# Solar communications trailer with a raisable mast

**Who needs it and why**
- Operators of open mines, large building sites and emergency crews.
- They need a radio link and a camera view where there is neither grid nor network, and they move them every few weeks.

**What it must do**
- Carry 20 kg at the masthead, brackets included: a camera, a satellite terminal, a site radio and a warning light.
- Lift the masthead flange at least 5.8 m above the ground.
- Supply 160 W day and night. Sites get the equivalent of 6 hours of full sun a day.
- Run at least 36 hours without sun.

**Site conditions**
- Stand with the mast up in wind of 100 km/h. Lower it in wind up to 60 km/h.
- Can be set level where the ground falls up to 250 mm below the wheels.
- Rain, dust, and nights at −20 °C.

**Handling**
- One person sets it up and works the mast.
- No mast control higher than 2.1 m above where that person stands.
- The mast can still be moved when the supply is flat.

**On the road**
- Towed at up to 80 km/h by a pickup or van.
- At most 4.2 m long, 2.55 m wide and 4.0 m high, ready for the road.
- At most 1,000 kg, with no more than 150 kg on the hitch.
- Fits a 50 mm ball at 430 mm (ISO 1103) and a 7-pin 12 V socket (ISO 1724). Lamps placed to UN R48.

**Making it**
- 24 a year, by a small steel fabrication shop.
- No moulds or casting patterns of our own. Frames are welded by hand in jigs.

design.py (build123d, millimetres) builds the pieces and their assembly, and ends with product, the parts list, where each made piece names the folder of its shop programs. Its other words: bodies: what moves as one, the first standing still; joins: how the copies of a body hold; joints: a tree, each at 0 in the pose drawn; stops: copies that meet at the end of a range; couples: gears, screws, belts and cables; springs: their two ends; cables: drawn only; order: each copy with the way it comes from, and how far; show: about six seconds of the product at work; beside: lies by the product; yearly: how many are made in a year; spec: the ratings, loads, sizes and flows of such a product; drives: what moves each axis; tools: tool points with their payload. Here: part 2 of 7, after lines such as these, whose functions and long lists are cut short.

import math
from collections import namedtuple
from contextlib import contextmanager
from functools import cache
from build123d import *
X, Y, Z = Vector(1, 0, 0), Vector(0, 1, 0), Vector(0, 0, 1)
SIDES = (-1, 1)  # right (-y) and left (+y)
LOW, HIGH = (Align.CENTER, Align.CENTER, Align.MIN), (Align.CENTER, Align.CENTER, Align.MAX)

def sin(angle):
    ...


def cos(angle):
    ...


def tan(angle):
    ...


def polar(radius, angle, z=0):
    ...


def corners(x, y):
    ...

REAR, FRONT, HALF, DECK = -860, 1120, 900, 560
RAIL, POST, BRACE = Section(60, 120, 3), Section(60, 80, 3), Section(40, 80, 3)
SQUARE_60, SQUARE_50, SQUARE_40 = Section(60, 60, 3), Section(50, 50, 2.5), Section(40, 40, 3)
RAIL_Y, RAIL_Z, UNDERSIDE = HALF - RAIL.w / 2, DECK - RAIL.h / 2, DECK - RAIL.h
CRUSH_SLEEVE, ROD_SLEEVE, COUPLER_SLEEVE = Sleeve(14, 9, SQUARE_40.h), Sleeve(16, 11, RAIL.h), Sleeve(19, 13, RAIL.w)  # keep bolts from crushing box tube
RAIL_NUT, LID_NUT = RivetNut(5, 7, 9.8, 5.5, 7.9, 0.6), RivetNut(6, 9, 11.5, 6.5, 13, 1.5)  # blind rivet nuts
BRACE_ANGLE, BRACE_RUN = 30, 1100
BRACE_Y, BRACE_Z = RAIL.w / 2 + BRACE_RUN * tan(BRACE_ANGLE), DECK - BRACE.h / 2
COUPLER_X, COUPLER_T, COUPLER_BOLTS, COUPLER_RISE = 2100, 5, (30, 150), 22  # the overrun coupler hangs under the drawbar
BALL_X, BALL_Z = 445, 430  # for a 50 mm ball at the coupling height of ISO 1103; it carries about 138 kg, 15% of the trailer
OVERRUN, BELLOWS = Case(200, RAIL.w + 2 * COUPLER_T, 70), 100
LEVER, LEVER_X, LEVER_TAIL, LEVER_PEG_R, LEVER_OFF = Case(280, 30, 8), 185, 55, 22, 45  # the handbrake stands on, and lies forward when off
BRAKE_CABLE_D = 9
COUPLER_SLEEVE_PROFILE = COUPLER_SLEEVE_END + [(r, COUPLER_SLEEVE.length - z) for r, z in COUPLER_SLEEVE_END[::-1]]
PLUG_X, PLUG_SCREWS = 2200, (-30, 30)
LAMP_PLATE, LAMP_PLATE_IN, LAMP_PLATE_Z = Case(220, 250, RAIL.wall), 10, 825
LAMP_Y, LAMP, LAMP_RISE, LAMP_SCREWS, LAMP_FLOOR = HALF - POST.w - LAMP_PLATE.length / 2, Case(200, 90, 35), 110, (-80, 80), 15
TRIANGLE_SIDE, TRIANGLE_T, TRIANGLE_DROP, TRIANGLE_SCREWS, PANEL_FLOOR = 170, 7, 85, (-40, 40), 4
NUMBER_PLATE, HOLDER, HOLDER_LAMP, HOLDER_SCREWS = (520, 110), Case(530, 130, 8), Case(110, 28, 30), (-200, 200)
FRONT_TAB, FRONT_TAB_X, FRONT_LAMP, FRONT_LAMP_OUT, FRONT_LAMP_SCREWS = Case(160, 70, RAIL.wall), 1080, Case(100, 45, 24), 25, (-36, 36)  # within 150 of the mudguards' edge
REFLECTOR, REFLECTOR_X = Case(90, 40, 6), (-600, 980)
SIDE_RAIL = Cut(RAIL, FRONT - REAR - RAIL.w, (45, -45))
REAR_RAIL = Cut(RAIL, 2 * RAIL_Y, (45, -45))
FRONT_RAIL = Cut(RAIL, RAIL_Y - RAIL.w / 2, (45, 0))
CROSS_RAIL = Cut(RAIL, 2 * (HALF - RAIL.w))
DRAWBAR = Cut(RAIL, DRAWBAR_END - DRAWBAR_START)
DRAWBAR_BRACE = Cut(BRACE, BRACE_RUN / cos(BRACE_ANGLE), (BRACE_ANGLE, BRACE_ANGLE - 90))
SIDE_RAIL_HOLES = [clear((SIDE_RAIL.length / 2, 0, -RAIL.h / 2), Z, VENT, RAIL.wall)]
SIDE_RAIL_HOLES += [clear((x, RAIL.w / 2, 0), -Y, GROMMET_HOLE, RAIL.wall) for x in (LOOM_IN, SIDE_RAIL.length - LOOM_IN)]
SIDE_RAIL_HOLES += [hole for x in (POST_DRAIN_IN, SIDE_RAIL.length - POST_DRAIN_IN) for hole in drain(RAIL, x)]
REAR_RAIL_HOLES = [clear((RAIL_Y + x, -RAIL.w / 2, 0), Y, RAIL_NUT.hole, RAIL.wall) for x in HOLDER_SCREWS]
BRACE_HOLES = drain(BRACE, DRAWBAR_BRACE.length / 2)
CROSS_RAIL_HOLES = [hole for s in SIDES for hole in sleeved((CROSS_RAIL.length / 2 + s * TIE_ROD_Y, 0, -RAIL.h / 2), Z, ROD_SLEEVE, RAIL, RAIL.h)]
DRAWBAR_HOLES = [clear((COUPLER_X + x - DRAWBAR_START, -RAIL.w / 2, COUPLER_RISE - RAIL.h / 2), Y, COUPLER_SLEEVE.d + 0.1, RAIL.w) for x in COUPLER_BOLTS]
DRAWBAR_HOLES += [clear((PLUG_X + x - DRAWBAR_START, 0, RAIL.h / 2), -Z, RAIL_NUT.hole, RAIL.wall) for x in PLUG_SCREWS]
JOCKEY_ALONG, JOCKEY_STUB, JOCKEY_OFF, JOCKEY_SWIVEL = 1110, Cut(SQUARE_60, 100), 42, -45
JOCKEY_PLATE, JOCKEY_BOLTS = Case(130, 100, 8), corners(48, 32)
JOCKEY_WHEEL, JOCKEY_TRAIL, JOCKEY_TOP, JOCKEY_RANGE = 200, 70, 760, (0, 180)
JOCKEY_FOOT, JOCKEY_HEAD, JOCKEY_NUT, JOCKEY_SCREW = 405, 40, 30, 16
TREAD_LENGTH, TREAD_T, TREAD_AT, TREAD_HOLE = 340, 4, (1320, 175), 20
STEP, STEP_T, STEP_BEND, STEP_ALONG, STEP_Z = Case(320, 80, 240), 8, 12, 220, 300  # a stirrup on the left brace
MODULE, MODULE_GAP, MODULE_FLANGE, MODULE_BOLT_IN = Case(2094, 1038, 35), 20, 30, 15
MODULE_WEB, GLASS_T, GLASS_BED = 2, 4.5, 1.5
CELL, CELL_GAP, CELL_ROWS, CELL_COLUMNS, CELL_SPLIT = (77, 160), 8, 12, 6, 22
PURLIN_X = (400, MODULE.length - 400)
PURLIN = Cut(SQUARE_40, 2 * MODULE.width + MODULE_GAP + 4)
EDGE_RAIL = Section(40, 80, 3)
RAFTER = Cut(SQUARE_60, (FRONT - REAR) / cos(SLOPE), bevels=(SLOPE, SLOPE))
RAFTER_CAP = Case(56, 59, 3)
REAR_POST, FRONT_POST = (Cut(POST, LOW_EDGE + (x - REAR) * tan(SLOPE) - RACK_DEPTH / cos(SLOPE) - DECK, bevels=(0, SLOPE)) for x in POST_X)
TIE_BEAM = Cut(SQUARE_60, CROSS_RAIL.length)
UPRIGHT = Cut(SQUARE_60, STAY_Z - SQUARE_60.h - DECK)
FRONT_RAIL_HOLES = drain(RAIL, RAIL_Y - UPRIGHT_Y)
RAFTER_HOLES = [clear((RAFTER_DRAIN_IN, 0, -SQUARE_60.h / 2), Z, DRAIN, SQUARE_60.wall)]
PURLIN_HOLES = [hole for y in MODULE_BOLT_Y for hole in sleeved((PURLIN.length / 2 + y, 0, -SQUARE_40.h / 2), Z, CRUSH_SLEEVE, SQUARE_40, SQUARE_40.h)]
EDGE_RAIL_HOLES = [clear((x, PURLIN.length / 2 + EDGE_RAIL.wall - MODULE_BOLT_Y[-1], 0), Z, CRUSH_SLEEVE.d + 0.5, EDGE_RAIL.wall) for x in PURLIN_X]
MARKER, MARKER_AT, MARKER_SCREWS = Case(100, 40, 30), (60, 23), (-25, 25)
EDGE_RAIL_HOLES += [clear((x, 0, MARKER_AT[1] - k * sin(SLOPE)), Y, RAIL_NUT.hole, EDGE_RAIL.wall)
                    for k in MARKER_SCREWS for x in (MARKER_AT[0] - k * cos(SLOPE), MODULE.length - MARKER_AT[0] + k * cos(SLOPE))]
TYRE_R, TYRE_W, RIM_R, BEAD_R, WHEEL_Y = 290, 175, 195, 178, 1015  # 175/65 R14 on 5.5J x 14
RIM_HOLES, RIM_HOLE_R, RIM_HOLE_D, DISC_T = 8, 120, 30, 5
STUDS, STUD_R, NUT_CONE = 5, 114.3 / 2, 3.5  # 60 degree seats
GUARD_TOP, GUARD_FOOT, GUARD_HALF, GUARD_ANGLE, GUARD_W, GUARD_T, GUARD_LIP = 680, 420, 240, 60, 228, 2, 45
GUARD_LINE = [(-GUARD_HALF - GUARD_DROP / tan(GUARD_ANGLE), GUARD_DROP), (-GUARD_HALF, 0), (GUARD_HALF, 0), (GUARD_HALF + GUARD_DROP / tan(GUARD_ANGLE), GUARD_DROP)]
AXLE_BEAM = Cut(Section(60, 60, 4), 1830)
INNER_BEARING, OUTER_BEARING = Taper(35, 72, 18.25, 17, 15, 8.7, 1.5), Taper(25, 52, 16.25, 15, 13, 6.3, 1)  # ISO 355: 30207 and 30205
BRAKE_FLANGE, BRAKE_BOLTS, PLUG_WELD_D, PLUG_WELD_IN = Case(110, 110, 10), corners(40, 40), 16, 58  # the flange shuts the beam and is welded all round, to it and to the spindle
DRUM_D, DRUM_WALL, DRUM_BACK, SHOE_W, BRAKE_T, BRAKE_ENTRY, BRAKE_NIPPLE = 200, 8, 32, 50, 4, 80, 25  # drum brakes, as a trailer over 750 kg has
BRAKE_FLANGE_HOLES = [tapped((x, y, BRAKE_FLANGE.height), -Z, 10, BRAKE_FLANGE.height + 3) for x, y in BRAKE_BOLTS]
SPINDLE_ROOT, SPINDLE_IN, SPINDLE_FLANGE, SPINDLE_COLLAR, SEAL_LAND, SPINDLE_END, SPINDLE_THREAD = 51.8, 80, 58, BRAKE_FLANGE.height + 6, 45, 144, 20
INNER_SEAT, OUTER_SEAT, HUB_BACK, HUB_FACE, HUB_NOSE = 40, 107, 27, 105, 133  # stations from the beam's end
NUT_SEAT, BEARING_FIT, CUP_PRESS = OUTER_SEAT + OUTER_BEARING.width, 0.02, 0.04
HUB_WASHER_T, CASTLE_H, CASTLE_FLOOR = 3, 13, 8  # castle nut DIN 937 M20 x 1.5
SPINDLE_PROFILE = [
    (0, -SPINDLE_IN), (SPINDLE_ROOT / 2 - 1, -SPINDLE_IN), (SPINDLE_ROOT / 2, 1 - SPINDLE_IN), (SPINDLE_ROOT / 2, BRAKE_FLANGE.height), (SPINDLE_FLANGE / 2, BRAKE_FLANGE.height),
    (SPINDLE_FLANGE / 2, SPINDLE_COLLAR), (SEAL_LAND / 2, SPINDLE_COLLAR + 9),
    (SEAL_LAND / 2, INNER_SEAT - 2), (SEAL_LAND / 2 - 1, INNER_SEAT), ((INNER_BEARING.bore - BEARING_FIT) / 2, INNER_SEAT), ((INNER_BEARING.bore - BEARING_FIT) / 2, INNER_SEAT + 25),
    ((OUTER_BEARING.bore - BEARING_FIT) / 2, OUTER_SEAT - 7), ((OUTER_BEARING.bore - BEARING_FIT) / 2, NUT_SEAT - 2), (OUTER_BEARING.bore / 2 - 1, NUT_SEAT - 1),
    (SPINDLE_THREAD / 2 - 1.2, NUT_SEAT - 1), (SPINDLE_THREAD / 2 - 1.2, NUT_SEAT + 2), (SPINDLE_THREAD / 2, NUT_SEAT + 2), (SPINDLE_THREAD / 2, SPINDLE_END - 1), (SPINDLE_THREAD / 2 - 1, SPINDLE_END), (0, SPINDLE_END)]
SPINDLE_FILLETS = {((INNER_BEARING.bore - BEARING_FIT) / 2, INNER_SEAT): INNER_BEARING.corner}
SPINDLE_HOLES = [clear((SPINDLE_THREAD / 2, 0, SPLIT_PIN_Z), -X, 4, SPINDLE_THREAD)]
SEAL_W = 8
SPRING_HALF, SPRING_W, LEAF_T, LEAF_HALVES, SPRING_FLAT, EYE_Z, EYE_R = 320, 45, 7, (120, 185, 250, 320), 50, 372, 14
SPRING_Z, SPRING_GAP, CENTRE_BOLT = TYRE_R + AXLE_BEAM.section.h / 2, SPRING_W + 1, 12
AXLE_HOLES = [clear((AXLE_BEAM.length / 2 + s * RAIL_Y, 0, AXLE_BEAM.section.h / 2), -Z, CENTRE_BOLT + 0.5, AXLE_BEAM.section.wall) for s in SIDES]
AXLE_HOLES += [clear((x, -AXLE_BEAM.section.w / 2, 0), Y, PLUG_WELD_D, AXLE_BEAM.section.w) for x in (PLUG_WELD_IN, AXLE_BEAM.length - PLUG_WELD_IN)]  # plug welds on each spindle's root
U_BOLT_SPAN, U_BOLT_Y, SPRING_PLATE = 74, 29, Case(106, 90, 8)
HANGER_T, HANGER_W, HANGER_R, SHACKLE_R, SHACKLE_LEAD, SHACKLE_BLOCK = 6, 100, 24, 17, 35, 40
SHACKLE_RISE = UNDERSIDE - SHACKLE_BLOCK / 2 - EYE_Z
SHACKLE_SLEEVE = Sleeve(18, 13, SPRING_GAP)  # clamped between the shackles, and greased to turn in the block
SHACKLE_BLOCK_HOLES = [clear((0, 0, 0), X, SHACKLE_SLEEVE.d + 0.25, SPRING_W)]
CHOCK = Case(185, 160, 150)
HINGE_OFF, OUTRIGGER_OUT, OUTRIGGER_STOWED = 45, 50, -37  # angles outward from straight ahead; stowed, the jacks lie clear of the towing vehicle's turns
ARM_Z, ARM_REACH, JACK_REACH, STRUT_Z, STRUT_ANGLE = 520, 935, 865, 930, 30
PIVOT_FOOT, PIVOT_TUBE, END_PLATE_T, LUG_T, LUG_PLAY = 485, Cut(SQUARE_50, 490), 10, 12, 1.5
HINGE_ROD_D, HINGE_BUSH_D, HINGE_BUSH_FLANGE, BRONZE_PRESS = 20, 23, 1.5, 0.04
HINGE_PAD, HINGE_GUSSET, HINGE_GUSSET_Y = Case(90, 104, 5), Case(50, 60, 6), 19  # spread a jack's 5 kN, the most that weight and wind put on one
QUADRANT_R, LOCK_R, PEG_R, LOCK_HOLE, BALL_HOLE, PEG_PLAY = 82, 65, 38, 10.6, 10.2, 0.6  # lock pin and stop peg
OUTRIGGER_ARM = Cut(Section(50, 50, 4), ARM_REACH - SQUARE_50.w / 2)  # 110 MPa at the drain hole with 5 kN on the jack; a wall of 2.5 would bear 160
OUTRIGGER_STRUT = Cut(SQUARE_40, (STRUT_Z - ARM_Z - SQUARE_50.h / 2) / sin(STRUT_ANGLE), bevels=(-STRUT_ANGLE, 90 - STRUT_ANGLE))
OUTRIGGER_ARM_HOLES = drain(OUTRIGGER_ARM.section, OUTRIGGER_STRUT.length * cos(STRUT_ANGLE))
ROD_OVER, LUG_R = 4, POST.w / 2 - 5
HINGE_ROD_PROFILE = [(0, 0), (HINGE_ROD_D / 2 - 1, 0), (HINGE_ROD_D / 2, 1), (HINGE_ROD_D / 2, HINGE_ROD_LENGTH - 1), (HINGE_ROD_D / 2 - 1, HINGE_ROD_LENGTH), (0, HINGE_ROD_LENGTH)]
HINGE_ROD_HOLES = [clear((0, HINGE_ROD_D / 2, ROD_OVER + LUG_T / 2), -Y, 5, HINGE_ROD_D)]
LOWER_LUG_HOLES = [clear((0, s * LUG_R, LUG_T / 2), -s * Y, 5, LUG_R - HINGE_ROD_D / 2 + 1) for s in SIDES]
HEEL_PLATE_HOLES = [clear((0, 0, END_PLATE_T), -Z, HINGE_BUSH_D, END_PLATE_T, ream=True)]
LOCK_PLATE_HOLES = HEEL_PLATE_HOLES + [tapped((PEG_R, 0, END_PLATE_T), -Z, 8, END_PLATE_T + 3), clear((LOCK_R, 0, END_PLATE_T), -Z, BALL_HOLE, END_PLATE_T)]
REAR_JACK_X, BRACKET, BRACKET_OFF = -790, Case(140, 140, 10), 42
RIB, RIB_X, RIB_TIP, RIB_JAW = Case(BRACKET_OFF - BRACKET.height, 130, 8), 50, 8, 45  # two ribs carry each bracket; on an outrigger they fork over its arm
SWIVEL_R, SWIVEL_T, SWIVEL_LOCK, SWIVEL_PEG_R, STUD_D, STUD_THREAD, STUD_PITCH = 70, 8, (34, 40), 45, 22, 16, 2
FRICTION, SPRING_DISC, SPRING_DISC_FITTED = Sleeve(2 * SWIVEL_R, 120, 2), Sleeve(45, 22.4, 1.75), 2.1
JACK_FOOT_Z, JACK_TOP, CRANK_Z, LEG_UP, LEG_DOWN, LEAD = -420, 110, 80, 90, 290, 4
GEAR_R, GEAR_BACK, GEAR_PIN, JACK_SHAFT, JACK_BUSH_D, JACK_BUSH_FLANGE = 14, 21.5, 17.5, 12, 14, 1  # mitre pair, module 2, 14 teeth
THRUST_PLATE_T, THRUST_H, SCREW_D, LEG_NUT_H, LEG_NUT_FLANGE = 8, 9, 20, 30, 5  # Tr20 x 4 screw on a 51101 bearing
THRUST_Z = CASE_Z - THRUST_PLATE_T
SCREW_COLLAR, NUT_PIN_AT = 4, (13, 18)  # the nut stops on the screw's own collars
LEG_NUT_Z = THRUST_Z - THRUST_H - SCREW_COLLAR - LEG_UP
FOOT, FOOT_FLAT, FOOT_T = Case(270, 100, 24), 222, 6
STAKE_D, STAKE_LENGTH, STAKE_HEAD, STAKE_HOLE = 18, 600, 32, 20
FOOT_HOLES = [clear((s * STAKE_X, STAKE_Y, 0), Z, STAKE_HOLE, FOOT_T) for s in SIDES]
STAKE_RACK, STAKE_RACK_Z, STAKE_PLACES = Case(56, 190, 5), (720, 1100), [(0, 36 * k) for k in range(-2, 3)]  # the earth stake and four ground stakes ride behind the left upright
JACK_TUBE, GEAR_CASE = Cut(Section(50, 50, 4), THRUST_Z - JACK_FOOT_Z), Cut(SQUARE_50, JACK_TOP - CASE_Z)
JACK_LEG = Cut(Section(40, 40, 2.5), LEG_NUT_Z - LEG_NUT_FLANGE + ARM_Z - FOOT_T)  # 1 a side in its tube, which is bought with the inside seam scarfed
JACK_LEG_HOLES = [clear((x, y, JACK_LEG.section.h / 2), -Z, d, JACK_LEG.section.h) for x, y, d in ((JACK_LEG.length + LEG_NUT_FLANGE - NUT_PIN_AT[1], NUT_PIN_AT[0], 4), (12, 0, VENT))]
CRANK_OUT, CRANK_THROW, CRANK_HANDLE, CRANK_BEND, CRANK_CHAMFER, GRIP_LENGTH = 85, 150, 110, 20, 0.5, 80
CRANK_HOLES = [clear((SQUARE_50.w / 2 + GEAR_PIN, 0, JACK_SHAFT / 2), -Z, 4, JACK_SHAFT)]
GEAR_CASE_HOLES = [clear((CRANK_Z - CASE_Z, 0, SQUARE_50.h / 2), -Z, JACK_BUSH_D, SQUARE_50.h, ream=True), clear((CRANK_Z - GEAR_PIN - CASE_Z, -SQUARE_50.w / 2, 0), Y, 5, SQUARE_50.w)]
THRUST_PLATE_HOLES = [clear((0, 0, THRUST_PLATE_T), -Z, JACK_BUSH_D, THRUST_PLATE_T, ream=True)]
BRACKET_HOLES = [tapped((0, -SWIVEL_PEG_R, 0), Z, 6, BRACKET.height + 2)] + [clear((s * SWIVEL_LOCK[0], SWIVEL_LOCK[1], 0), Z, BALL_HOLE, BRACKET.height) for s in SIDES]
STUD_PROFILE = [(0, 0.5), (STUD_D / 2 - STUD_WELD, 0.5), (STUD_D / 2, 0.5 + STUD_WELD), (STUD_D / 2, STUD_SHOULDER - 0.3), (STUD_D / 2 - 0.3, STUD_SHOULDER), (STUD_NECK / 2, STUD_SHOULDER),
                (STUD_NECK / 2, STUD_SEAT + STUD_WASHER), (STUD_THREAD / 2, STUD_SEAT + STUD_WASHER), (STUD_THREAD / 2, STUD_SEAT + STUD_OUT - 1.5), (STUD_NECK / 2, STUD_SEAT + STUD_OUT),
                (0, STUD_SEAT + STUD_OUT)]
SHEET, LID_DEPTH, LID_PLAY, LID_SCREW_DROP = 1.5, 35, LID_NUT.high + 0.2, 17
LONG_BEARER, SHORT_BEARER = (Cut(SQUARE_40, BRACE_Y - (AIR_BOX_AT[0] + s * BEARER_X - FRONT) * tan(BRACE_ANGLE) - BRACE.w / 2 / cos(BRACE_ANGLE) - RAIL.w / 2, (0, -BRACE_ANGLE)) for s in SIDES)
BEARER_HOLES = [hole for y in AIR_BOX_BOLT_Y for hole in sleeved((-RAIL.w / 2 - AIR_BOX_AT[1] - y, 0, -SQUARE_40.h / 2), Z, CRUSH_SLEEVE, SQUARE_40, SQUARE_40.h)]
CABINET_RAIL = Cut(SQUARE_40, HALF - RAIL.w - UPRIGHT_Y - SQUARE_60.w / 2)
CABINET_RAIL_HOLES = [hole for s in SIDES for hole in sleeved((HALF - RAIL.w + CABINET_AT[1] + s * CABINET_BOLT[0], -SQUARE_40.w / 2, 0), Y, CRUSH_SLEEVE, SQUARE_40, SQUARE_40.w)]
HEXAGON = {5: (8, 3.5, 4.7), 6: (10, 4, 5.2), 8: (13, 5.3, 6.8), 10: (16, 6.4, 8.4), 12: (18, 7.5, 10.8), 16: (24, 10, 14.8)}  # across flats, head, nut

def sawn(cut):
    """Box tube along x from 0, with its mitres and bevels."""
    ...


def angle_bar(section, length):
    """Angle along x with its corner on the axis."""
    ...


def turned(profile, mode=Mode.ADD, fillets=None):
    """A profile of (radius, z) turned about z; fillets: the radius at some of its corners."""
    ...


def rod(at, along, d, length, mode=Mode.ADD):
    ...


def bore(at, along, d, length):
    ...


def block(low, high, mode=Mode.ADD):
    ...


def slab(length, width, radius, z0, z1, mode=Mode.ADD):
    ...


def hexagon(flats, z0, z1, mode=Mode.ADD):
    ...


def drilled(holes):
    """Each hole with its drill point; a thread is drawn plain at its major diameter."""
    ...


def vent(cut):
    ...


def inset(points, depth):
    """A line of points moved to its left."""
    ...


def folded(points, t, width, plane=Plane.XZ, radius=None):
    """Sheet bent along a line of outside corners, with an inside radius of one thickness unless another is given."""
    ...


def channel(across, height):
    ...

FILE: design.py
def sleeve(size):
    with BuildPart() as tube:
        rod((0, 0, 0), Z, size.d, size.length)
        bore((0, 0, 0), Z, size.bore, size.length)
    return tube.part


def bolted_plate(size, holes, d, radius=6):
    with BuildSketch() as outline:
        RectangleRounded(size.length, size.width, radius)
        with Locations(*holes):
            Circle(d / 2, mode=Mode.SUBTRACT)
    extrude(outline.sketch, amount=size.height)


def arc_slot(radius, start, sweep_angle, width):
    with BuildSketch() as slot:
        with BuildLine():
            path = CenterArc((0, 0), radius, start, sweep_angle)
        SlotArc(path, width)
    return slot.sketch


# ================================================================ chassis and rack
@cache
def make_side_rail():
    with BuildPart() as rail:
        sawn(SIDE_RAIL)
        drilled(SIDE_RAIL_HOLES)
    return rail.part


def make_rear_rail():
    with BuildPart() as rail:
        sawn(REAR_RAIL)
        drilled(REAR_RAIL_HOLES)
    return rail.part


@cache
def make_front_rail():
    with BuildPart() as rail:
        sawn(FRONT_RAIL)
        drilled(FRONT_RAIL_HOLES)
    return rail.part


@cache
def make_cross_rail():
    with BuildPart() as rail:
        sawn(CROSS_RAIL)
        drilled(CROSS_RAIL_HOLES)
    return rail.part


def make_drawbar():
    with BuildPart() as bar:
        sawn(DRAWBAR)
        drilled(DRAWBAR_HOLES + vent(DRAWBAR))
    return bar.part


@cache
def make_coupler_sleeve():
    with BuildPart() as tube:
        turned(COUPLER_SLEEVE_PROFILE)
    return tube.part


@cache
def make_crush_sleeve():
    return sleeve(CRUSH_SLEEVE)


@cache
def make_rod_sleeve():
    return sleeve(ROD_SLEEVE)


def make_tread_plate():
    """Its slanted edge lies on the middle of the brace."""
    half, pitch, rows = TREAD_LENGTH / 2, 2 * TREAD_HOLE, 7
    rear, front = (BRACE_Y - (TREAD_AT[0] + s * half - FRONT) * tan(BRACE_ANGLE) - TREAD_AT[1] for s in SIDES)
    with BuildPart() as plate:
        with BuildSketch() as outline:
            Polygon((-half, 0), (half, 0), (half, front), (-half, rear), align=None)
            fillet(outline.vertices(), 15)
            with Locations((0, (rows + 1) * pitch / 2)), GridLocations(pitch, pitch, 4, rows):  # for grip, and to drain
                Circle(TREAD_HOLE / 2, mode=Mode.SUBTRACT)
        extrude(amount=TREAD_T)
    return plate.part


def make_stirrup():
    with BuildPart() as stirrup:
        folded(channel(STEP.length, STEP.height), STEP_T, STEP.width, radius=STEP_BEND)
        with GridLocations(2 * TREAD_HOLE, 0, 5, 1):  # for grip
            Cylinder(TREAD_HOLE / 2, STEP_T, align=LOW, mode=Mode.SUBTRACT)
    return stirrup.part


@cache
def make_lamp_plate():
    with BuildPart() as plate:
        bolted_plate(LAMP_PLATE, [(x, LAMP_RISE) for x in LAMP_SCREWS] + [(x, -TRIANGLE_DROP) for x in TRIANGLE_SCREWS], RAIL_NUT.hole)
    return plate.part


@cache
def make_front_lamp_tab():
    with BuildPart() as tab:
        with BuildSketch() as outline:
            Rectangle(FRONT_TAB.length, FRONT_TAB.width)
            fillet(outline.vertices().group_by(Axis.X)[-1], 20)
            with Locations(*[(FRONT_LAMP_OUT + x, 0) for x in FRONT_LAMP_SCREWS]):
                Circle(RAIL_NUT.hole / 2, mode=Mode.SUBTRACT)
        extrude(amount=FRONT_TAB.height)
    return tab.part


@cache
def make_stake_rack():
    with BuildPart() as plate:
        bolted_plate(STAKE_RACK, STAKE_PLACES, STAKE_HOLE)
    return plate.part


def stake(head):
    turned([(0, -STAKE_LENGTH), (1, -STAKE_LENGTH), (STAKE_D / 2, 40 - STAKE_LENGTH), (STAKE_D / 2, 0), (STAKE_HEAD / 2, 0), (STAKE_HEAD / 2, head - 3), (STAKE_HEAD / 2 - 3, head), (0, head)])


@cache
def make_ground_stake():
    with BuildPart() as pin:
        stake(12)
    return pin.part


def make_earth_stake():
    with BuildPart() as pin:
        stake(30)
        rod((0, 0, 15), -X, 14, STAKE_HEAD)  # the lead's clamp
    return pin.part


def rivet_nut(size, t):
    """As set, with its neck folded to a collar behind a wall that thick."""
    r, core, behind = size.hole / 2, size.d / 2, size.behind
    with BuildPart() as nut:
        turned([(core, -behind), (r - 0.05, -behind), (r - 0.05, -t - 1.2), (1.35 * r, -t - 1.2), (1.35 * r, -t), (r, -t), (r, 0), (size.head / 2, 0), (size.head / 2, size.high),
                (core + 0.3, size.high), (core + 0.3, size.thread - behind), (core, size.thread - behind)])
    return nut.part


@cache
def make_rivet_nut():
    return rivet_nut(RAIL_NUT, RAIL.wall)


@cache
def make_lid_nut():
    return rivet_nut(LID_NUT, SHEET)


@cache
def make_drawbar_brace():
    with BuildPart() as brace:
        sawn(DRAWBAR_BRACE)
        drilled(BRACE_HOLES)
    return brace.part


@cache
def make_long_bearer():
    with BuildPart() as bearer:
        sawn(LONG_BEARER)
        drilled(BEARER_HOLES)
    return bearer.part


@cache
def make_short_bearer():
    with BuildPart() as bearer:
        sawn(SHORT_BEARER)
        drilled(BEARER_HOLES)
    return bearer.part


def make_jockey_stub():
    with BuildPart() as stub:
        sawn(JOCKEY_STUB)
        drilled(vent(JOCKEY_STUB))
    return stub.part


def make_jockey_plate():
    with BuildPart() as plate:
        bolted_plate(JOCKEY_PLATE, JOCKEY_BOLTS, 11)
    return plate.part


@cache
def make_rear_post():
    with BuildPart() as post:
        sawn(REAR_POST)
    return post.part


@cache
def make_front_post():
    with BuildPart() as post:
        sawn(FRONT_POST)
    return post.part


@cache
def make_upright():
    with BuildPart() as upright:
        sawn(UPRIGHT)
    return upright.part


def make_tie_beam():
    with BuildPart() as beam:
        sawn(TIE_BEAM)
        drilled(vent(TIE_BEAM))
    return beam.part


@cache
def make_cabinet_rail():
    with BuildPart() as rail:
        sawn(CABINET_RAIL)
        drilled(CABINET_RAIL_HOLES)
    return rail.part


@cache
def make_rafter():
    with BuildPart() as rafter:
        sawn(RAFTER)
        drilled(RAFTER_HOLES)
    return rafter.part


@cache
def make_rafter_cap():
    with BuildPart() as cap:
        slab(RAFTER_CAP.length, RAFTER_CAP.width, 4, 0, RAFTER_CAP.height)
    return cap.part


@cache
def make_purlin():
    with BuildPart() as purlin:
        sawn(PURLIN)
        drilled(PURLIN_HOLES)
    return purlin.part


@cache
def make_edge_rail():
    with BuildPart() as rail:
        angle_bar(EDGE_RAIL, MODULE.length)
        drilled(EDGE_RAIL_HOLES)
    return rail.part


@cache
def make_mudguard():
    with BuildPart() as guard:
        folded(GUARD_LINE, GUARD_T, GUARD_W)
    return guard.part


@cache
def make_mudguard_back():
    with BuildPart() as back:
        with BuildSketch() as outline:
            Polygon(*GUARD_LINE, align=None)
            fillet(outline.vertices().group_by(Axis.Y)[0], 2 * GUARD_T)
            Rectangle(4 * GUARD_HALF, GUARD_TOP - UNDERSIDE - 10, align=(Align.CENTER, Align.MIN), mode=Mode.INTERSECT)
        extrude(amount=GUARD_T)
    return back.part


@cache
def make_mudguard_lip():
    with BuildPart() as lip:
        with BuildSketch() as outline:
            Polygon(*GUARD_LINE, *inset(GUARD_LINE, GUARD_LIP)[::-1], align=None)
            fillet(outline.vertices(), 2 * GUARD_T)
        extrude(amount=GUARD_T)
    return lip.part


# ================================================================ running gear
@cache
def make_spring_hanger():
    rise = UNDERSIDE - EYE_Z
    with BuildPart() as hanger:
        with BuildSketch() as outline:
            Polygon((-HANGER_R, -HANGER_R), (HANGER_R, -HANGER_R), (HANGER_W / 2, rise), (-HANGER_W / 2, rise), align=None)
            fillet(outline.vertices().group_by(Axis.Y)[0], HANGER_R)
            Circle(12.5 / 2, mode=Mode.SUBTRACT)
        extrude(amount=HANGER_T)
    return hanger.part


@cache
def make_shackle_block():
    with BuildPart() as bar:
        Box(SPRING_W, SHACKLE_BLOCK, SHACKLE_BLOCK, align=(Align.MIN, Align.CENTER, Align.CENTER))
        drilled(SHACKLE_BLOCK_HOLES)
    return bar.part


@cache
def make_shackle_sleeve():
    return sleeve(SHACKLE_SLEEVE)


@cache
def make_shackle():
    span = math.hypot(SHACKLE_LEAD, SHACKLE_RISE)
    with BuildPart() as link:
        with BuildSketch():
            SlotCenterToCenter(span, 2 * SHACKLE_R)
            with GridLocations(span, 0, 2, 1):
                Circle(12.5 / 2, mode=Mode.SUBTRACT)
        extrude(amount=HANGER_T)
    return link.part


def make_axle_beam():
    with BuildPart() as beam:
        sawn(AXLE_BEAM)
        drilled(AXLE_HOLES + vent(AXLE_BEAM))
    return beam.part


@cache
def make_spindle():
    with BuildPart() as spindle:
        turned(SPINDLE_PROFILE, fillets=SPINDLE_FILLETS)
        drilled(SPINDLE_HOLES)
    return spindle.part


@cache
def make_brake_flange():
    with BuildPart() as plate:
        bolted_plate(BRAKE_FLANGE, [(0, 0)], SPINDLE_ROOT + 0.4, 12)
        drilled(BRAKE_FLANGE_HOLES)
    return plate.part


@cache
def make_right_brake():
    # Back plate and shoes are drawn as one, without the expander and springs between them
    r, low, lining = DRUM_D / 2, BRAKE_FLANGE.height, DRUM_BACK + 4
    skirt, face = r + DRUM_WALL + 2, low + BRAKE_T
    with BuildPart() as brake:
        turned([(r - 10, lining), (r - 0.4, lining), (r - 0.4, lining + SHOE_W), (r - 10, lining + SHOE_W), (r - 10, lining + SHOE_W / 2 + 2), (r - 30, lining + SHOE_W / 2 + 2),
                (r - 30, face), (r - 25, face), (r - 25, lining + SHOE_W / 2 - 2), (r - 10, lining + SHOE_W / 2 - 2)])
        Box(DRUM_D, 40, DRUM_D, mode=Mode.SUBTRACT)
        turned([(SPINDLE_FLANGE / 2 + 7, low), (skirt + 2, low), (skirt + 2, lining), (skirt, lining), (skirt, face), (SPINDLE_FLANGE / 2 + 7, face)])
        rod((BRAKE_ENTRY, 0, low), -Z, BRAKE_CABLE_D + 5, BRAKE_NIPPLE)
        with Locations((0, -BRAKE_ENTRY, low)):  # the adjuster's bolt
            Cylinder(8.5, 7, align=HIGH)
        for x, y in BRAKE_BOLTS:
            bore((x, y, low), Z, 10.5, BRAKE_T)
    return brake.part


def make_left_brake():
    """An auto-reverse brake is handed: one shoe gives way when its drum turns backward."""
    with BuildPart() as brake:
        add(make_right_brake())
        mirror(about=Plane.XZ, mode=Mode.REPLACE)
    return brake.part


@cache
def make_spring_plate():
    with BuildPart() as plate:
        bolted_plate(SPRING_PLATE, corners(U_BOLT_SPAN / 2, U_BOLT_Y), 11)
        bore((0, 0, 0), Z, CENTRE_BOLT + 6, SPRING_PLATE.height)
    return plate.part


@cache
def make_leaf_spring():
    pack, eye = LEAF_T * len(LEAF_HALVES), EYE_Z - SPRING_Z
    camber = (SPRING_HALF - SPRING_FLAT) ** 2 / (2 * (eye - EYE_R - pack + LEAF_T + 1))
    with BuildPart() as spring:
        with BuildSketch(Plane.XZ):
            for k, half in enumerate(LEAF_HALVES):
                low, rise = k * LEAF_T, (half - SPRING_FLAT) ** 2 / (2 * camber)
                with BuildLine():
                    for z in (low, low + LEAF_T + 0.5 * (half < SPRING_HALF)):
                        Line((0, z), (SPRING_FLAT, z))
                        TangentArc((SPRING_FLAT, z), (half, z + rise), tangent=(1, 0))
                    Line((0, low), (0, z))
                    Line((half, low + rise), (half, z + rise))
                make_face()
            with Locations((SPRING_HALF, eye)):
                Circle(EYE_R)
            mirror(about=Plane.YZ)
        extrude(amount=SPRING_W / 2, both=True)
        for s in SIDES:  # the steel sleeve of each eye's rubber bush, which the bolt clamps
            rod((s * SPRING_HALF, -SPRING_GAP / 2, eye), Y, SHACKLE_SLEEVE.d, SPRING_GAP)
            bore((s * SPRING_HALF, -SPRING_GAP / 2, eye), Y, 12.2, SPRING_GAP)
        rod((0, 0, 0), -Z, CENTRE_BOLT, AXLE_BEAM.section.wall)  # the centre bolt's head places the axle
        hexagon(CENTRE_BOLT + 1, pack, pack + 7)
    return spring.part


@cache
def make_u_bolt():
    low, top = -AXLE_BEAM.section.h - 5, LEAF_T * len(LEAF_HALVES) + SPRING_PLATE.height + 17
    with BuildPart() as bolt:
        with BuildLine(Plane.XZ):
            FilletPolyline((-U_BOLT_SPAN / 2, top), (-U_BOLT_SPAN / 2, low), (U_BOLT_SPAN / 2, low), (U_BOLT_SPAN / 2, top), radius=15)
        with BuildSketch(Plane((-U_BOLT_SPAN / 2, 0, top))):
            Circle(5)
        sweep()
    return bolt.part


@cache
def make_hub():
    inner, outer, shoulder = (INNER_BEARING.outer - CUP_PRESS) / 2, (OUTER_BEARING.outer - CUP_PRESS) / 2, INNER_SEAT + INNER_BEARING.width
    with BuildPart() as hub:
        drum = [(DRUM_D / 2, HUB_FACE - 12), (DRUM_D / 2, DRUM_BACK), (DRUM_D / 2 + DRUM_WALL, DRUM_BACK), (DRUM_D / 2 + DRUM_WALL, HUB_FACE - 10), (DRUM_D / 2, HUB_FACE - 3), (72, HUB_FACE - 3)]
        turned([(inner, HUB_BACK), (44, HUB_BACK), (44, HUB_FACE - 20), (52, HUB_FACE - 12), *drum, (72, HUB_FACE), (35, HUB_FACE), (33, HUB_NOSE), (outer, HUB_NOSE),
                (outer, OUTER_SEAT), (23, OUTER_SEAT), (32, shoulder), (inner, shoulder)])
        with Locations((0, 0, HUB_FACE)), PolarLocations(STUD_R, STUDS):
            Cylinder(6, 24, align=LOW)
    return hub.part


def bearing_cone_lines(size):
    """Where the raceways' cones meet, how far the rollers lie from there, and the roller's half angle."""
    half = 1.9
    reach = size.roller / 2 / tan(half)
    return size.width - 0.53 * size.cone - reach * cos(12), reach, half


@cache
def bearing_cup(size):
    apex, reach, half = bearing_cone_lines(size)
    long = 0.62 * size.cone
    with BuildPart() as cup:
        turned([(-0.2 - apex * tan(12 + half), 0), (size.outer / 2 - 0.7, 0), (size.outer / 2, 0.7), (size.outer / 2, size.cup), ((size.cup - apex) * tan(12 + half) - 0.2, size.cup)])
        with Locations(*[Rot(0, 0, 22.5 * k) * Pos(0, 0, apex) * Rot(0, 12, 0) * Pos(0, 0, reach) for k in range(16)]):
            Cone((reach - long / 2) * tan(half), (reach + long / 2) * tan(half), long)
    return cup.part


@cache
def bearing_cone(size):
    apex, _, half = bearing_cone_lines(size)
    low, high = size.width - 0.9 * size.cone, size.width - 0.15 * size.cone
    small, large = ((z - apex) * tan(12 - half) - 0.03 for z in (low, high))
    with BuildPart() as cone:
        turned([(size.bore / 2, size.width - size.cone), (small + 0.8, size.width - size.cone), (small + 0.8, low), (small, low), (large, high), (large + 2.2, high), (large + 2.2, size.width),
                (size.bore / 2 + size.corner, size.width), (size.bore / 2, size.width - size.corner)])
    return cone.part


def make_inner_cup():
    return bearing_cup(INNER_BEARING)


def make_inner_cone():
    return bearing_cone(INNER_BEARING)


def make_outer_cup():
    return bearing_cup(OUTER_BEARING)


def make_outer_cone():
    return bearing_cone(OUTER_BEARING)


@cache
def make_hub_seal():
    land, outer = SEAL_LAND / 2, INNER_BEARING.outer / 2
    with BuildPart() as seal:
        turned([(land + 1, 0), (outer, 0), (outer, SEAL_W), (outer - 2, SEAL_W), (outer - 2, 2), (land + 3, 2), (land + 3, 6), (land + 0.8, 6), (land, 4.5)])
    return seal.part


@cache
def make_castle_nut():
    with BuildPart() as nut:
        hexagon(30, 0, CASTLE_FLOOR)
        Cylinder(14, CASTLE_H, align=LOW)
        with Locations((0, 0, CASTLE_FLOOR)), PolarLocations(0, 3, angular_range=180):
            Box(40, 4.5, CASTLE_H, align=LOW, mode=Mode.SUBTRACT)
        bore((0, 0, 0), Z, SPINDLE_THREAD, CASTLE_H)
    return nut.part


@cache
def make_split_pin():
    with BuildPart() as pin:
        rod((-15, 0, 0), X, 3.7, 32)
        rod((17.8, 0, -1.7), Z, 7, 3.4)
        block((-16.6, -6, -1.6), (-14.8, 6, 1.6))  # the legs, bent apart
        bore((17.8, 0, -2), Z, 3, 4)
    return pin.part


@cache
def make_hub_cap():
    r = OUTER_BEARING.outer / 2
    with BuildPart() as cap:
        turned([(r - 1, -6), (r, -6), (r, 0), (r + 2, 0), (r + 2, 2), (r, 3), (r, 17), (r - 6, 24), (0, 24), (0, 23), (r - 6.5, 23), (r - 1, 16.5)])
    return cap.part


@cache
def make_rim():
    face, lip, seat = AXLE_BEAM.length / 2 + HUB_FACE - WHEEL_Y, 70, 45
    with BuildPart() as rim:
        turned([(RIM_R, -lip - 9), (RIM_R, -lip), (BEAD_R, -lip), (BEAD_R, -seat), (160, -25), (160, 35), (BEAD_R, seat + 5), (BEAD_R, lip), (RIM_R, lip), (RIM_R, lip + 9), (RIM_R - 3, lip + 9),
                (RIM_R - 5, lip + 3), (BEAD_R - 3, lip + 3), (BEAD_R - 3, seat + 7), (157, 37), (157, -27), (BEAD_R - 3, -seat - 2), (BEAD_R - 3, -lip - 3), (RIM_R - 5, -lip - 3), (RIM_R - 3, -lip - 9)])
        with BuildSketch(Plane.XZ):  # the dished disc
            with BuildLine():
                for z in (0, DISC_T):
                    FilletPolyline((36, face + z), (78 - z / 2, face + z), (96 - z / 2, 42 + z), (135, 38 + z), (158.5, 24 + z), radius=10)
                Line((36, face), (36, face + DISC_T))
                Line((158.5, 24), (158.5, 24 + DISC_T))
            make_face()
        revolve(axis=Axis.Z)
        with PolarLocations(RIM_HOLE_R, RIM_HOLES, 10):
            Cylinder(RIM_HOLE_D / 2, 60, align=LOW, mode=Mode.SUBTRACT)
        with PolarLocations(STUD_R, STUDS):
            Cylinder(6.5, 60, mode=Mode.SUBTRACT)
        with Locations((0, 0, face + DISC_T)), PolarLocations(STUD_R, STUDS):
            Cone(6.5, 6.5 + NUT_CONE * tan(30), NUT_CONE, align=HIGH, mode=Mode.SUBTRACT)
    return rim.part


@cache
def make_tyre():
    w = TYRE_W / 2
    with BuildPart() as tyre:
        with BuildSketch(Plane.XZ):
            with BuildLine():
                Polyline((TYRE_R - 16, 0), (TYRE_R - 16, w - 34))
                ThreePointArc((TYRE_R - 16, w - 34), (236, w - 8), (RIM_R + 2, 59))
                Polyline((RIM_R + 2, 59), (BEAD_R, 57), (BEAD_R, 70), (RIM_R + 2, 70))
                ThreePointArc((RIM_R + 2, 70), (238, w), (TYRE_R - 12, w - 12))
                RadiusArc((TYRE_R - 12, w - 12), (TYRE_R, w - 30), 20)
                Polyline((TYRE_R, w - 30), (TYRE_R, 0), (TYRE_R - 16, 0))
            make_face()
            with Locations((TYRE_R, 14), (TYRE_R, 42)):  # tread grooves
                Rectangle(14, 7, mode=Mode.SUBTRACT)
            mirror(about=Plane.XZ)
        revolve(axis=Axis.Z)
    return tyre.part


@cache
def make_wheel_nut():
    with BuildPart() as nut:
        with Locations((0, 0, 1)):
            Cone(6.5, 6.5 + (NUT_CONE + 1) * tan(30), NUT_CONE + 1, align=HIGH)
        hexagon(19, 1, 15)
        bore((0, 0, -NUT_CONE), Z, 12, 15 + NUT_CONE)
    return nut.part


@cache
def make_chock():
    toe = 110
    with BuildPart() as chock:
        with BuildSketch(Plane.XZ):
            Polygon((toe, 0), (toe + CHOCK.length, 0), (toe + CHOCK.length - 15, CHOCK.height), (toe, CHOCK.height), align=None)
            with Locations((0, TYRE_R)):
                Circle(TYRE_R + 1, mode=Mode.SUBTRACT)
        extrude(amount=CHOCK.width / 2, both=True)
        for y in (-50, 0, 50):  # cored from the back between ribs
            block((toe + CHOCK.length - 60, y - 20, 8), (toe + CHOCK.length, y + 20, 85), Mode.SUBTRACT)
    return chock.part


def make_coupler():
    # Draw tube, damper, cable compensator, jaw and handle are drawn in one with the housing
    w, axis, ball, neck = OVERRUN.width / 2, -OVERRUN.height / 2, BALL_Z - UNDERSIDE, OVERRUN.length + BELLOWS
    with BuildPart() as coupler:
        block((0, -w, -OVERRUN.height), (OVERRUN.length, w, 0))
        for s in SIDES:  # cheeks
            block((0, s * RAIL.w / 2, 0), (sum(COUPLER_BOLTS), s * w, COUPLER_RISE + 16))
        rod((OVERRUN.length, 0, axis), X, 50, BELLOWS)
        for x in range(OVERRUN.length + 6, neck - 8, 16):
            rod((x, 0, axis), X, 62, 8)
        for x, z, across, high in ((neck, axis, 56, 56), (BALL_X, ball - 2, 48, 36)):
            with BuildSketch(Plane.YZ.offset(x)):
                with Locations((0, z)):
                    Rectangle(across, high)
        loft()
        with Locations((BALL_X, 0, ball)):
            Sphere(32)
        rod((BALL_X, 0, ball - 27), Z, 66, 22)
        with BuildSketch(Plane((BALL_X, 0, ball), X, -Y)):  # the latch handle
            with BuildLine():
                FilletPolyline((-45, -5), (-50, 70), (-135, 77), (-135, 61), (-85, 51), (-95, -5), close=True, radius=5)
            make_face()
        extrude(amount=13, both=True)
        with Locations((BALL_X, 0, ball)):
            Sphere(25.2, mode=Mode.SUBTRACT)
        bore((BALL_X, 0, ball - 35), Z, 50, 33)
        for x in COUPLER_BOLTS:
            bore((x, -w, COUPLER_RISE), Y, 13, 2 * w)
        rod((LEVER_X, w, axis), Y, 16, LEVER.height + 1)  # the handbrake's stud, and the slot that ends its swing
        rod((LEVER_X, w + LEVER.height + 1, axis), Y, 26, 4)
        with BuildSketch(Plane((LEVER_X, w, axis), X, -Y)):
            add(arc_slot(LEVER_PEG_R, -90 - LEVER_OFF, LEVER_OFF, 8.2))
        extrude(amount=6, mode=Mode.SUBTRACT)
    return coupler.part

def make_handbrake():
    with BuildPart() as lever:
        with BuildSketch(Plane.XZ):
            with Locations((0, (LEVER.length - 80 - LEVER_TAIL) / 2)):
                SlotOverall(LEVER.length - 80 + LEVER_TAIL, LEVER.width, rotation=90)
            Circle(8.1, mode=Mode.SUBTRACT)
        extrude(amount=LEVER.height / 2, both=True)
        rod((0, 0, LEVER.length), -Z, 24, 100)  # grip
        rod((0, 0, -LEVER_PEG_R), -Y, 8, LEVER.height + 2)
    return lever.part


def make_jockey_post():
    # The post slides in its clamp, 80 up for the road and 200 down for unhitching; the two are drawn as one
    with BuildPart() as post:
        rod((0, 0, JOCKEY_FOOT), Z, 48, JOCKEY_TOP - JOCKEY_FOOT)
        block((-30, -28, BRACE_Z - 35), (30, JOCKEY_OFF, BRACE_Z + 35))
        block((-JOCKEY_PLATE.length / 2, JOCKEY_OFF - 6, BRACE_Z - JOCKEY_PLATE.width / 2), (JOCKEY_PLATE.length / 2, JOCKEY_OFF, BRACE_Z + JOCKEY_PLATE.width / 2))
        for x, z in JOCKEY_BOLTS:
            bore((x, JOCKEY_OFF, BRACE_Z + z), -Y, 11, 6)
        bore((0, 0, JOCKEY_FOOT), Z, 42.4, JOCKEY_TOP - JOCKEY_FOOT - JOCKEY_HEAD)
        bore((0, 0, JOCKEY_TOP), -Z, 12.2, JOCKEY_HEAD)
    return post.part


def make_jockey_fork():
    axle, crown, top = JOCKEY_WHEEL / 2, JOCKEY_WHEEL + 15, JOCKEY_TOP - JOCKEY_HEAD - JOCKEY_RANGE[1]
    with BuildPart() as fork:
        with BuildSketch(Plane.XZ):
            Polygon((-26, crown + 6), (-26, crown - 40), (JOCKEY_TRAIL - 12, axle - 14), (JOCKEY_TRAIL + 18, axle - 6), (26, crown + 6), align=None)
        extrude(amount=35, both=True)
        block((-30, -30, 0), (JOCKEY_TRAIL + 30, 30, crown), Mode.SUBTRACT)
        rod((JOCKEY_TRAIL, -40, axle), Y, 20, 80)
        rod((0, 0, crown), Z, 42, top - crown)
        bore((0, 0, crown + 10), Z, 37, top - JOCKEY_NUT - crown - 10)
        bore((0, 0, top), -Z, JOCKEY_SCREW + 0.1, JOCKEY_NUT)
    return fork.part


def make_jockey_wheel():
    r = JOCKEY_WHEEL / 2
    with BuildPart() as wheel:
        turned([(10.1, -29.5), (18, -29.5), (20, -8), (r - 32, -6), (r - 24, -22), (r - 22, -22), (r - 22, 22), (r - 24, 22), (r - 32, 6), (20, 8), (18, 29.5), (10.1, 29.5)])
    return wheel.part


def make_jockey_tyre():
    with BuildPart() as tyre:
        Cylinder(JOCKEY_WHEEL / 2, 50)
        fillet(tyre.edges().filter_by(GeomType.CIRCLE), 14)
        Cylinder(JOCKEY_WHEEL / 2 - 22, 50, mode=Mode.SUBTRACT)
    return tyre.part


def make_jockey_crank():
    screw = JOCKEY_RANGE[1] - JOCKEY_RANGE[0] + JOCKEY_NUT
    with BuildPart() as crank:
        with BuildLine(Plane.XZ):
            FilletPolyline((0, -JOCKEY_HEAD), (0, 30), (110, 30), (110, 70), radius=14)
        with BuildSketch(Plane.XY.offset(-JOCKEY_HEAD)):
            Circle(6)
        sweep()
        rod((0, 0, -JOCKEY_HEAD), -Z, JOCKEY_SCREW, screw)
        rod((0, 0, -JOCKEY_HEAD - screw), -Z, 24, 4)
        rod((0, 0, 0), Z, 24, 6)
        with Locations((110, 0, 80)):
            Sphere(17)
    return crank.part


@cache
def road_lamp(size, screws):
    with BuildPart() as lamp:
        slab(size.length, size.width, 12, 0, size.height)
        fillet(lamp.faces().sort_by(Axis.Z)[-1].edges(), 6)
        for x in screws:
            bore((x, 0, 0), Z, 5.5, size.height)
            bore((x, 0, LAMP_FLOOR), Z, 11, size.height)
    return lamp.part


def make_tail_lamp():
    return road_lamp(LAMP, LAMP_SCREWS)


def make_front_lamp():
    return road_lamp(FRONT_LAMP, FRONT_LAMP_SCREWS)


def make_marker_lamp():
    return road_lamp(MARKER, MARKER_SCREWS)


@cache
def make_rear_triangle():
    """Its origin lies between its screws."""
    half, low = TRIANGLE_SIDE / 2, -25
    with BuildPart() as triangle:
        with BuildSketch() as outline:
            Polygon((-half, low), (half, low), (0, low + TRIANGLE_SIDE * sin(60)), align=None)
            fillet(outline.vertices(), 6)
        extrude(amount=TRIANGLE_T)
        for x in TRIANGLE_SCREWS:
            bore((x, 0, 0), Z, 5.5, TRIANGLE_T)
            bore((x, 0, PANEL_FLOOR), Z, 11, TRIANGLE_T)
    return triangle.part


@cache
def make_side_reflector():
    with BuildPart() as reflector:
        slab(REFLECTOR.length, REFLECTOR.width, 6, 0, REFLECTOR.height)
        chamfer(reflector.faces().sort_by(Axis.Z)[-1].edges(), 1.5)
    return reflector.part


def make_number_plate_holder():
    top = HOLDER.width / 2
    with BuildPart() as holder:
        slab(HOLDER.length, HOLDER.width, 8, 0, HOLDER.height)
        slab(NUMBER_PLATE[0] + 2, NUMBER_PLATE[1] + 2, 4, PANEL_FLOOR, HOLDER.height, Mode.SUBTRACT)
        block((-HOLDER_LAMP.length / 2, top, 0), (HOLDER_LAMP.length / 2, top + HOLDER_LAMP.width, HOLDER_LAMP.height))  # the lamp's hood
        fillet(holder.edges().filter_by(Axis.X).group_by(Axis.Y)[-1].sort_by(Axis.Z)[-1], 15)
        for x in HOLDER_SCREWS:
            bore((x, 0, 0), Z, 5.5, PANEL_FLOOR)
    return holder.part


def make_road_plug():
    with BuildPart() as plug:
        slab(80, 30, 6, 0, 4)
        turned([(0, 4), (21, 4), (21, 45), (17, 50), (15, 85), (8, 100), (0, 100)])
        for x in PLUG_SCREWS:
            bore((x, 0, 0), Z, 5.5, 4)
    return plug.part


# ================================================================ solar module
@cache
def make_module_frame():
    length, width, height = MODULE
    with BuildPart() as frame_:
        block((0, -width / 2, -height), (length, width / 2, 0))
        for rim, low, high in ((10, -MODULE_WEB, 0), (MODULE_WEB, MODULE_WEB - height, -MODULE_WEB), (MODULE_FLANGE, -height, MODULE_WEB - height)):  # lip, web, flange
            block((rim, rim - width / 2, low), (length - rim, width / 2 - rim, high), Mode.SUBTRACT)
        for x in PURLIN_X:
            for s in SIDES:
                bore((x, s * (width / 2 - MODULE_BOLT_IN), -height), Z, 9, MODULE_WEB)
    return frame_.part


def pane(rim, mode=Mode.ADD):
    block((rim, rim - MODULE.width / 2, -MODULE_WEB - GLASS_T), (MODULE.length - rim, MODULE.width / 2 - rim, -MODULE_WEB), mode)


@cache
def make_module_laminate():
    with BuildPart() as laminate:
        pane(MODULE_WEB + GLASS_BED)
    return laminate.part


@cache
def make_module_sealant():
    with BuildPart() as bead:
        pane(MODULE_WEB)
        pane(MODULE_WEB + GLASS_BED, Mode.SUBTRACT)
    return bead.part


@cache
def make_module_cells():
    step = CELL[0] + CELL_GAP
    with BuildPart() as cells:
        with BuildSketch(Plane.XY.offset(-MODULE_WEB)):  # the cells lie behind the glass; they are drawn on its face
            with Locations(*[(MODULE.length / 2 + s * (CELL_ROWS * step - CELL_GAP + CELL_SPLIT) / 2, 0) for s in SIDES]), GridLocations(step, CELL[1] + CELL_GAP, CELL_ROWS, CELL_COLUMNS):
                Rectangle(*CELL)
        extrude(amount=0.6)
    return cells.part


@cache
def make_junction_box():
    with BuildPart() as box:
        slab(70, 110, 6, -20, 0)
    return box.part


@cache
def make_module_nut():
    """Its teeth bite through the frame's anodising, and earth the module by its bolt and sleeve."""
    with BuildPart() as nut:
        turned([(0, 0), (17.9 / 2, 0), (17.9 / 2, 1.2), (6, 2.4), (0, 2.4)])
        hexagon(HEXAGON[8][0], 0, 8)
        bore((0, 0, 0), Z, 8, 8)
    return nut.part


# ================================================================ outriggers
@cache
def make_pivot_tube():
    with BuildPart() as tube:
        sawn(PIVOT_TUBE)
    return tube.part


@cache
def make_outrigger_arm():
    with BuildPart() as arm:
        sawn(OUTRIGGER_ARM)
        drilled(OUTRIGGER_ARM_HOLES)
    return arm.part


@cache
def make_outrigger_strut():
    with BuildPart() as strut:
        sawn(OUTRIGGER_STRUT)
    return strut.part


@cache
def make_heel_plate():
    with BuildPart() as plate:
        slab(SQUARE_50.w + 8, SQUARE_50.w + 8, 8, 0, END_PLATE_T)
        drilled(HEEL_PLATE_HOLES)
    return plate.part


@cache
def make_lock_plate():
    half = SQUARE_50.w / 2 + 4
    with BuildPart() as plate:
        with BuildSketch() as outline:
            Polygon((-half, -half), (half, -half), (LOCK_R + 16, -16), (LOCK_R + 16, 16), (half, half), (-half, half), align=None)
            fillet(outline.vertices(), 8)
        extrude(amount=END_PLATE_T)
        drilled(LOCK_PLATE_HOLES)
    return plate.part


@cache
def make_quadrant():
    with BuildPart() as lug:
        with BuildSketch():
            Polygon((-HINGE_OFF, -POST.w / 2 + 5), (QUADRANT_R, -QUADRANT_R + 15), (QUADRANT_R + 10, 0), (QUADRANT_R, QUADRANT_R), (20, QUADRANT_R), (-HINGE_OFF, POST.w / 2 - 5), align=None)
            Circle(QUADRANT_R, mode=Mode.INTERSECT)
            Circle(HINGE_ROD_D / 2 + 0.2, mode=Mode.SUBTRACT)
            with Locations(polar(LOCK_R, OUTRIGGER_OUT), polar(LOCK_R, OUTRIGGER_STOWED)):
                Circle(LOCK_HOLE / 2, mode=Mode.SUBTRACT)
            add(arc_slot(PEG_R, OUTRIGGER_STOWED, OUTRIGGER_OUT - OUTRIGGER_STOWED, HEXAGON[8][0] + PEG_PLAY), mode=Mode.SUBTRACT)
        extrude(amount=LUG_T)
    return lug.part


@cache
def make_hinge_gusset():
    with BuildPart() as gusset:
        with BuildSketch():
            Polygon((0, 0), (HINGE_GUSSET.length, 0), (HINGE_GUSSET.length, 8), (8, HINGE_GUSSET.width), (0, HINGE_GUSSET.width), align=None)
        extrude(amount=HINGE_GUSSET.height)
    return gusset.part


@cache
def make_hinge_pad():
    with BuildPart() as pad:
        slab(HINGE_PAD.length, HINGE_PAD.width, 8, 0, HINGE_PAD.height)
    return pad.part


@cache
def make_lower_lug():
    with BuildPart() as lug:
        with BuildSketch():
            Rectangle(HINGE_OFF - HINGE_PAD.height, 2 * LUG_R, align=(Align.MAX, Align.CENTER))
            Circle(LUG_R)
            Circle(HINGE_ROD_D / 2 + 0.2, mode=Mode.SUBTRACT)
        extrude(amount=LUG_T)
        drilled(LOWER_LUG_HOLES)
    return lug.part


@cache
def make_hinge_rod():
    with BuildPart() as bar:
        turned(HINGE_ROD_PROFILE)
        drilled(HINGE_ROD_HOLES)
    return bar.part


@cache
def flanged_bush(shaft, seat, length, flange_d, flange_t):
    r = (seat + BRONZE_PRESS) / 2
    with BuildPart() as bush:
        turned([(shaft / 2 + 0.05, -length), (r - 0.4, -length), (r, 0.7 - length), (r, 0), (flange_d / 2, 0), (flange_d / 2, flange_t), (shaft / 2 + 0.05, flange_t)])
    return bush.part


def make_hinge_bush():
    return flanged_bush(HINGE_ROD_D, HINGE_BUSH_D, END_PLATE_T, 30, HINGE_BUSH_FLANGE)


@cache
def spring_pin(d, length):
    """As it sits, closed to its hole."""
    with BuildPart() as pin:
        Cylinder(d / 2, length)
        chamfer(pin.edges().filter_by(GeomType.CIRCLE), 0.1 * d)
        Cylinder(0.3 * d, length, mode=Mode.SUBTRACT)
    return pin.part


def make_rod_pin():
    return spring_pin(5, 2 * LUG_R)


@cache
def detent_pin(grip):
    with BuildPart() as pin:
        turned([(0, -grip - 9.5), (3.5, -grip - 9.5), (5, -grip - 8), (5, 0), (7, 0), (7, 3), (4, 3), (4, 12), (0, 12)])
        with Locations(Location((0, 0, 20), (90, 0, 0))):
            Torus(11.5, 1)
    return pin.part


def make_swing_lock_pin():
    return detent_pin(25)


@cache
def tube_plug(section):
    """The ribs are drawn as the tube bends them."""
    w, h = section.w - 2 * section.wall, section.h - 2 * section.wall
    with BuildPart() as plug:
        slab(section.w, section.h, 2 * section.wall, 0, 5)
        chamfer(plug.faces().sort_by(Axis.Z)[-1].edges(), 2)
        slab(w - 2.4, h - 2.4, section.wall - 1, -17, 0)
        for z in (-15, -11, -7, -3):
            slab(w, h, section.wall, z, z + 1)
        slab(w - 5.6, h - 5.6, 1, -17, 0, Mode.SUBTRACT)
    return plug.part


def make_plug_40():
    return tube_plug(SQUARE_40)


def make_plug_50():
    return tube_plug(SQUARE_50)


def make_plug_60():
    return tube_plug(SQUARE_60)


def make_drawbar_plug():
    return tube_plug(RAIL)


def make_arm_plug():
    return tube_plug(OUTRIGGER_ARM.section)


# ================================================================ jacks
@cache
def make_jack_bracket():
    with BuildPart() as bracket:
        bolted_plate(BRACKET, [(0, 0)], STUD_D + 0.4, 12)
        drilled(BRACKET_HOLES)
    return bracket.part


@cache
def make_rail_rib():
    """x runs from the bracket to the side rail, and y up from the swivel's axis."""
    low, high = (RAIL_Z - ARM_Z + s * (RAIL.h / 2 - 2 * RAIL.wall) for s in SIDES)
    with BuildPart() as rib:
        with BuildSketch():
            Polygon((0, -RIB.width / 2), (RIB.length, low), (RIB.length, high), (RIB_TIP, RIB.width / 2), (0, RIB.width / 2), align=None)
        extrude(amount=RIB.height)
    return rib.part


@cache
def make_arm_rib():
    half, fork, end = RIB.width / 2, SQUARE_50.h / 2 + 0.2, RIB.length + RIB_JAW
    with BuildPart() as rib:
        with BuildSketch():
            Polygon((0, -half), (RIB_TIP, -half), (end, -fork - RIB_TIP), (end, fork + RIB_TIP), (RIB_TIP, half), (0, half), align=None)
            with Locations((end, 0)):
                RectangleRounded(2 * RIB_JAW, 2 * fork, 4, mode=Mode.SUBTRACT)
        extrude(amount=RIB.height)
    return rib.part


@cache
def make_swivel_plate():
    x, y = SWIVEL_LOCK
    with BuildPart() as plate:
        with BuildSketch():
            Circle(SWIVEL_R)
            Circle(STUD_D / 2 + 0.1, mode=Mode.SUBTRACT)
            with Locations((x, y), (y, -x)):  # standing and lying
                Circle(LOCK_HOLE / 2, mode=Mode.SUBTRACT)
            add(arc_slot(SWIVEL_PEG_R, 180, 90, HEXAGON[6][0] + PEG_PLAY), mode=Mode.SUBTRACT)
        extrude(amount=SWIVEL_T)
    return plate.part


@cache
def make_swivel_stud():
    with BuildPart() as stud:
        turned(STUD_PROFILE)
    return stud.part


@cache
def make_friction_washer():
    return sleeve(FRICTION)


@cache
def make_disc_spring():
    """As it sits, pressed down from 3.05 high."""
    d, hole, t = SPRING_DISC
    with BuildPart() as disc:
        turned([(hole / 2, SPRING_DISC_FITTED - t), (d / 2, 0), (d / 2, t), (hole / 2, SPRING_DISC_FITTED)])
    return disc.part


@cache
def make_jack_tube():
    with BuildPart() as tube:
        sawn(JACK_TUBE)
    return tube.part


@cache
def make_thrust_plate():
    with BuildPart() as plate:
        slab(SQUARE_50.w - 2, SQUARE_50.h - 2, 4, 0, THRUST_PLATE_T)
        drilled(THRUST_PLATE_HOLES)
    return plate.part


@cache
def make_gear_case():
    with BuildPart() as case:
        sawn(GEAR_CASE)
        drilled(GEAR_CASE_HOLES)
    return case.part


@cache
def make_jack_leg():
    with BuildPart() as leg:
        sawn(JACK_LEG)
        drilled(JACK_LEG_HOLES)
    return leg.part


@cache
def make_jack_foot():
    with BuildPart() as foot:
        folded([(-FOOT.length / 2, FOOT.height), (-FOOT_FLAT / 2, 0), (FOOT_FLAT / 2, 0), (FOOT.length / 2, FOOT.height)], FOOT_T, FOOT.width)
        drilled(FOOT_HOLES)
    return foot.part


@cache
def make_jack_crank():
    with BuildPart() as crank:
        with BuildLine(Plane.XZ):
            FilletPolyline((0, 0), (CRANK_OUT, 0), (CRANK_OUT, -CRANK_THROW), (CRANK_OUT + CRANK_HANDLE, -CRANK_THROW), radius=CRANK_BEND)
        with BuildSketch(Plane.YZ):
            Circle(JACK_SHAFT / 2)
        sweep()
        chamfer([face.edge() for face in crank.faces().filter_by(GeomType.PLANE)], CRANK_CHAMFER)
        drilled(CRANK_HOLES)
    return crank.part


@cache
def make_crank_grip():
    with BuildPart() as grip:
        turned([(JACK_SHAFT / 2 - 0.2, -GRIP_LENGTH), (10, -GRIP_LENGTH), (13, -25), (12, 0), (8, 5), (0, 5), (0, 0), (JACK_SHAFT / 2 - 0.2, 0)])
    return grip.part


@cache
def make_lead_screw():
    shoulder, end, top = THRUST_Z - THRUST_H, LEG_NUT_Z - LEG_NUT_H - LEG_DOWN, CRANK_Z - 9
    with BuildPart() as screw:
        turned([(0, end - SCREW_COLLAR), (13, end - SCREW_COLLAR), (13, end), (SCREW_D / 2, end), (SCREW_D / 2, shoulder - SCREW_COLLAR), (13, shoulder - SCREW_COLLAR), (13, shoulder),
                (JACK_SHAFT / 2, shoulder), (JACK_SHAFT / 2, top - 0.6), (JACK_SHAFT / 2 - 0.6, top), (0, top)])
        bore((-JACK_SHAFT, 0, CRANK_Z - GEAR_PIN), X, 4, 2 * JACK_SHAFT)
    return screw.part


@cache
def make_leg_nut():
    w, _, wall = JACK_LEG.section
    with BuildPart() as nut:
        slab(w - 2, w - 2, 4, -LEG_NUT_FLANGE, 0)
        slab(w - 2 * wall - 0.4, w - 2 * wall - 0.4, 4, -LEG_NUT_H, -LEG_NUT_FLANGE)
        bore((0, 0, 0), -Z, SCREW_D + 0.1, LEG_NUT_H)
        bore((NUT_PIN_AT[0], -w / 2, -NUT_PIN_AT[1]), Y, 4, w)
    return nut.part


def make_nut_pin():
    return spring_pin(4, JACK_LEG.section.w)


@cache
def make_thrust_washer():
    with BuildPart() as washer:
        turned([(6.5, 0), (13, 0), (13, -2.2), (6.5, -2.2)])
    return washer.part


@cache
def make_thrust_race():
    with BuildPart() as race:
        turned([(JACK_SHAFT / 2 - 0.0052, -THRUST_H), (12.9, -THRUST_H), (12.9, 2.6 - THRUST_H), (JACK_SHAFT / 2 - 0.0052, 2.6 - THRUST_H)])
        with Locations((0, 0, -4.6)), PolarLocations(9.5, 10):
            Sphere(2.38)
    return race.part
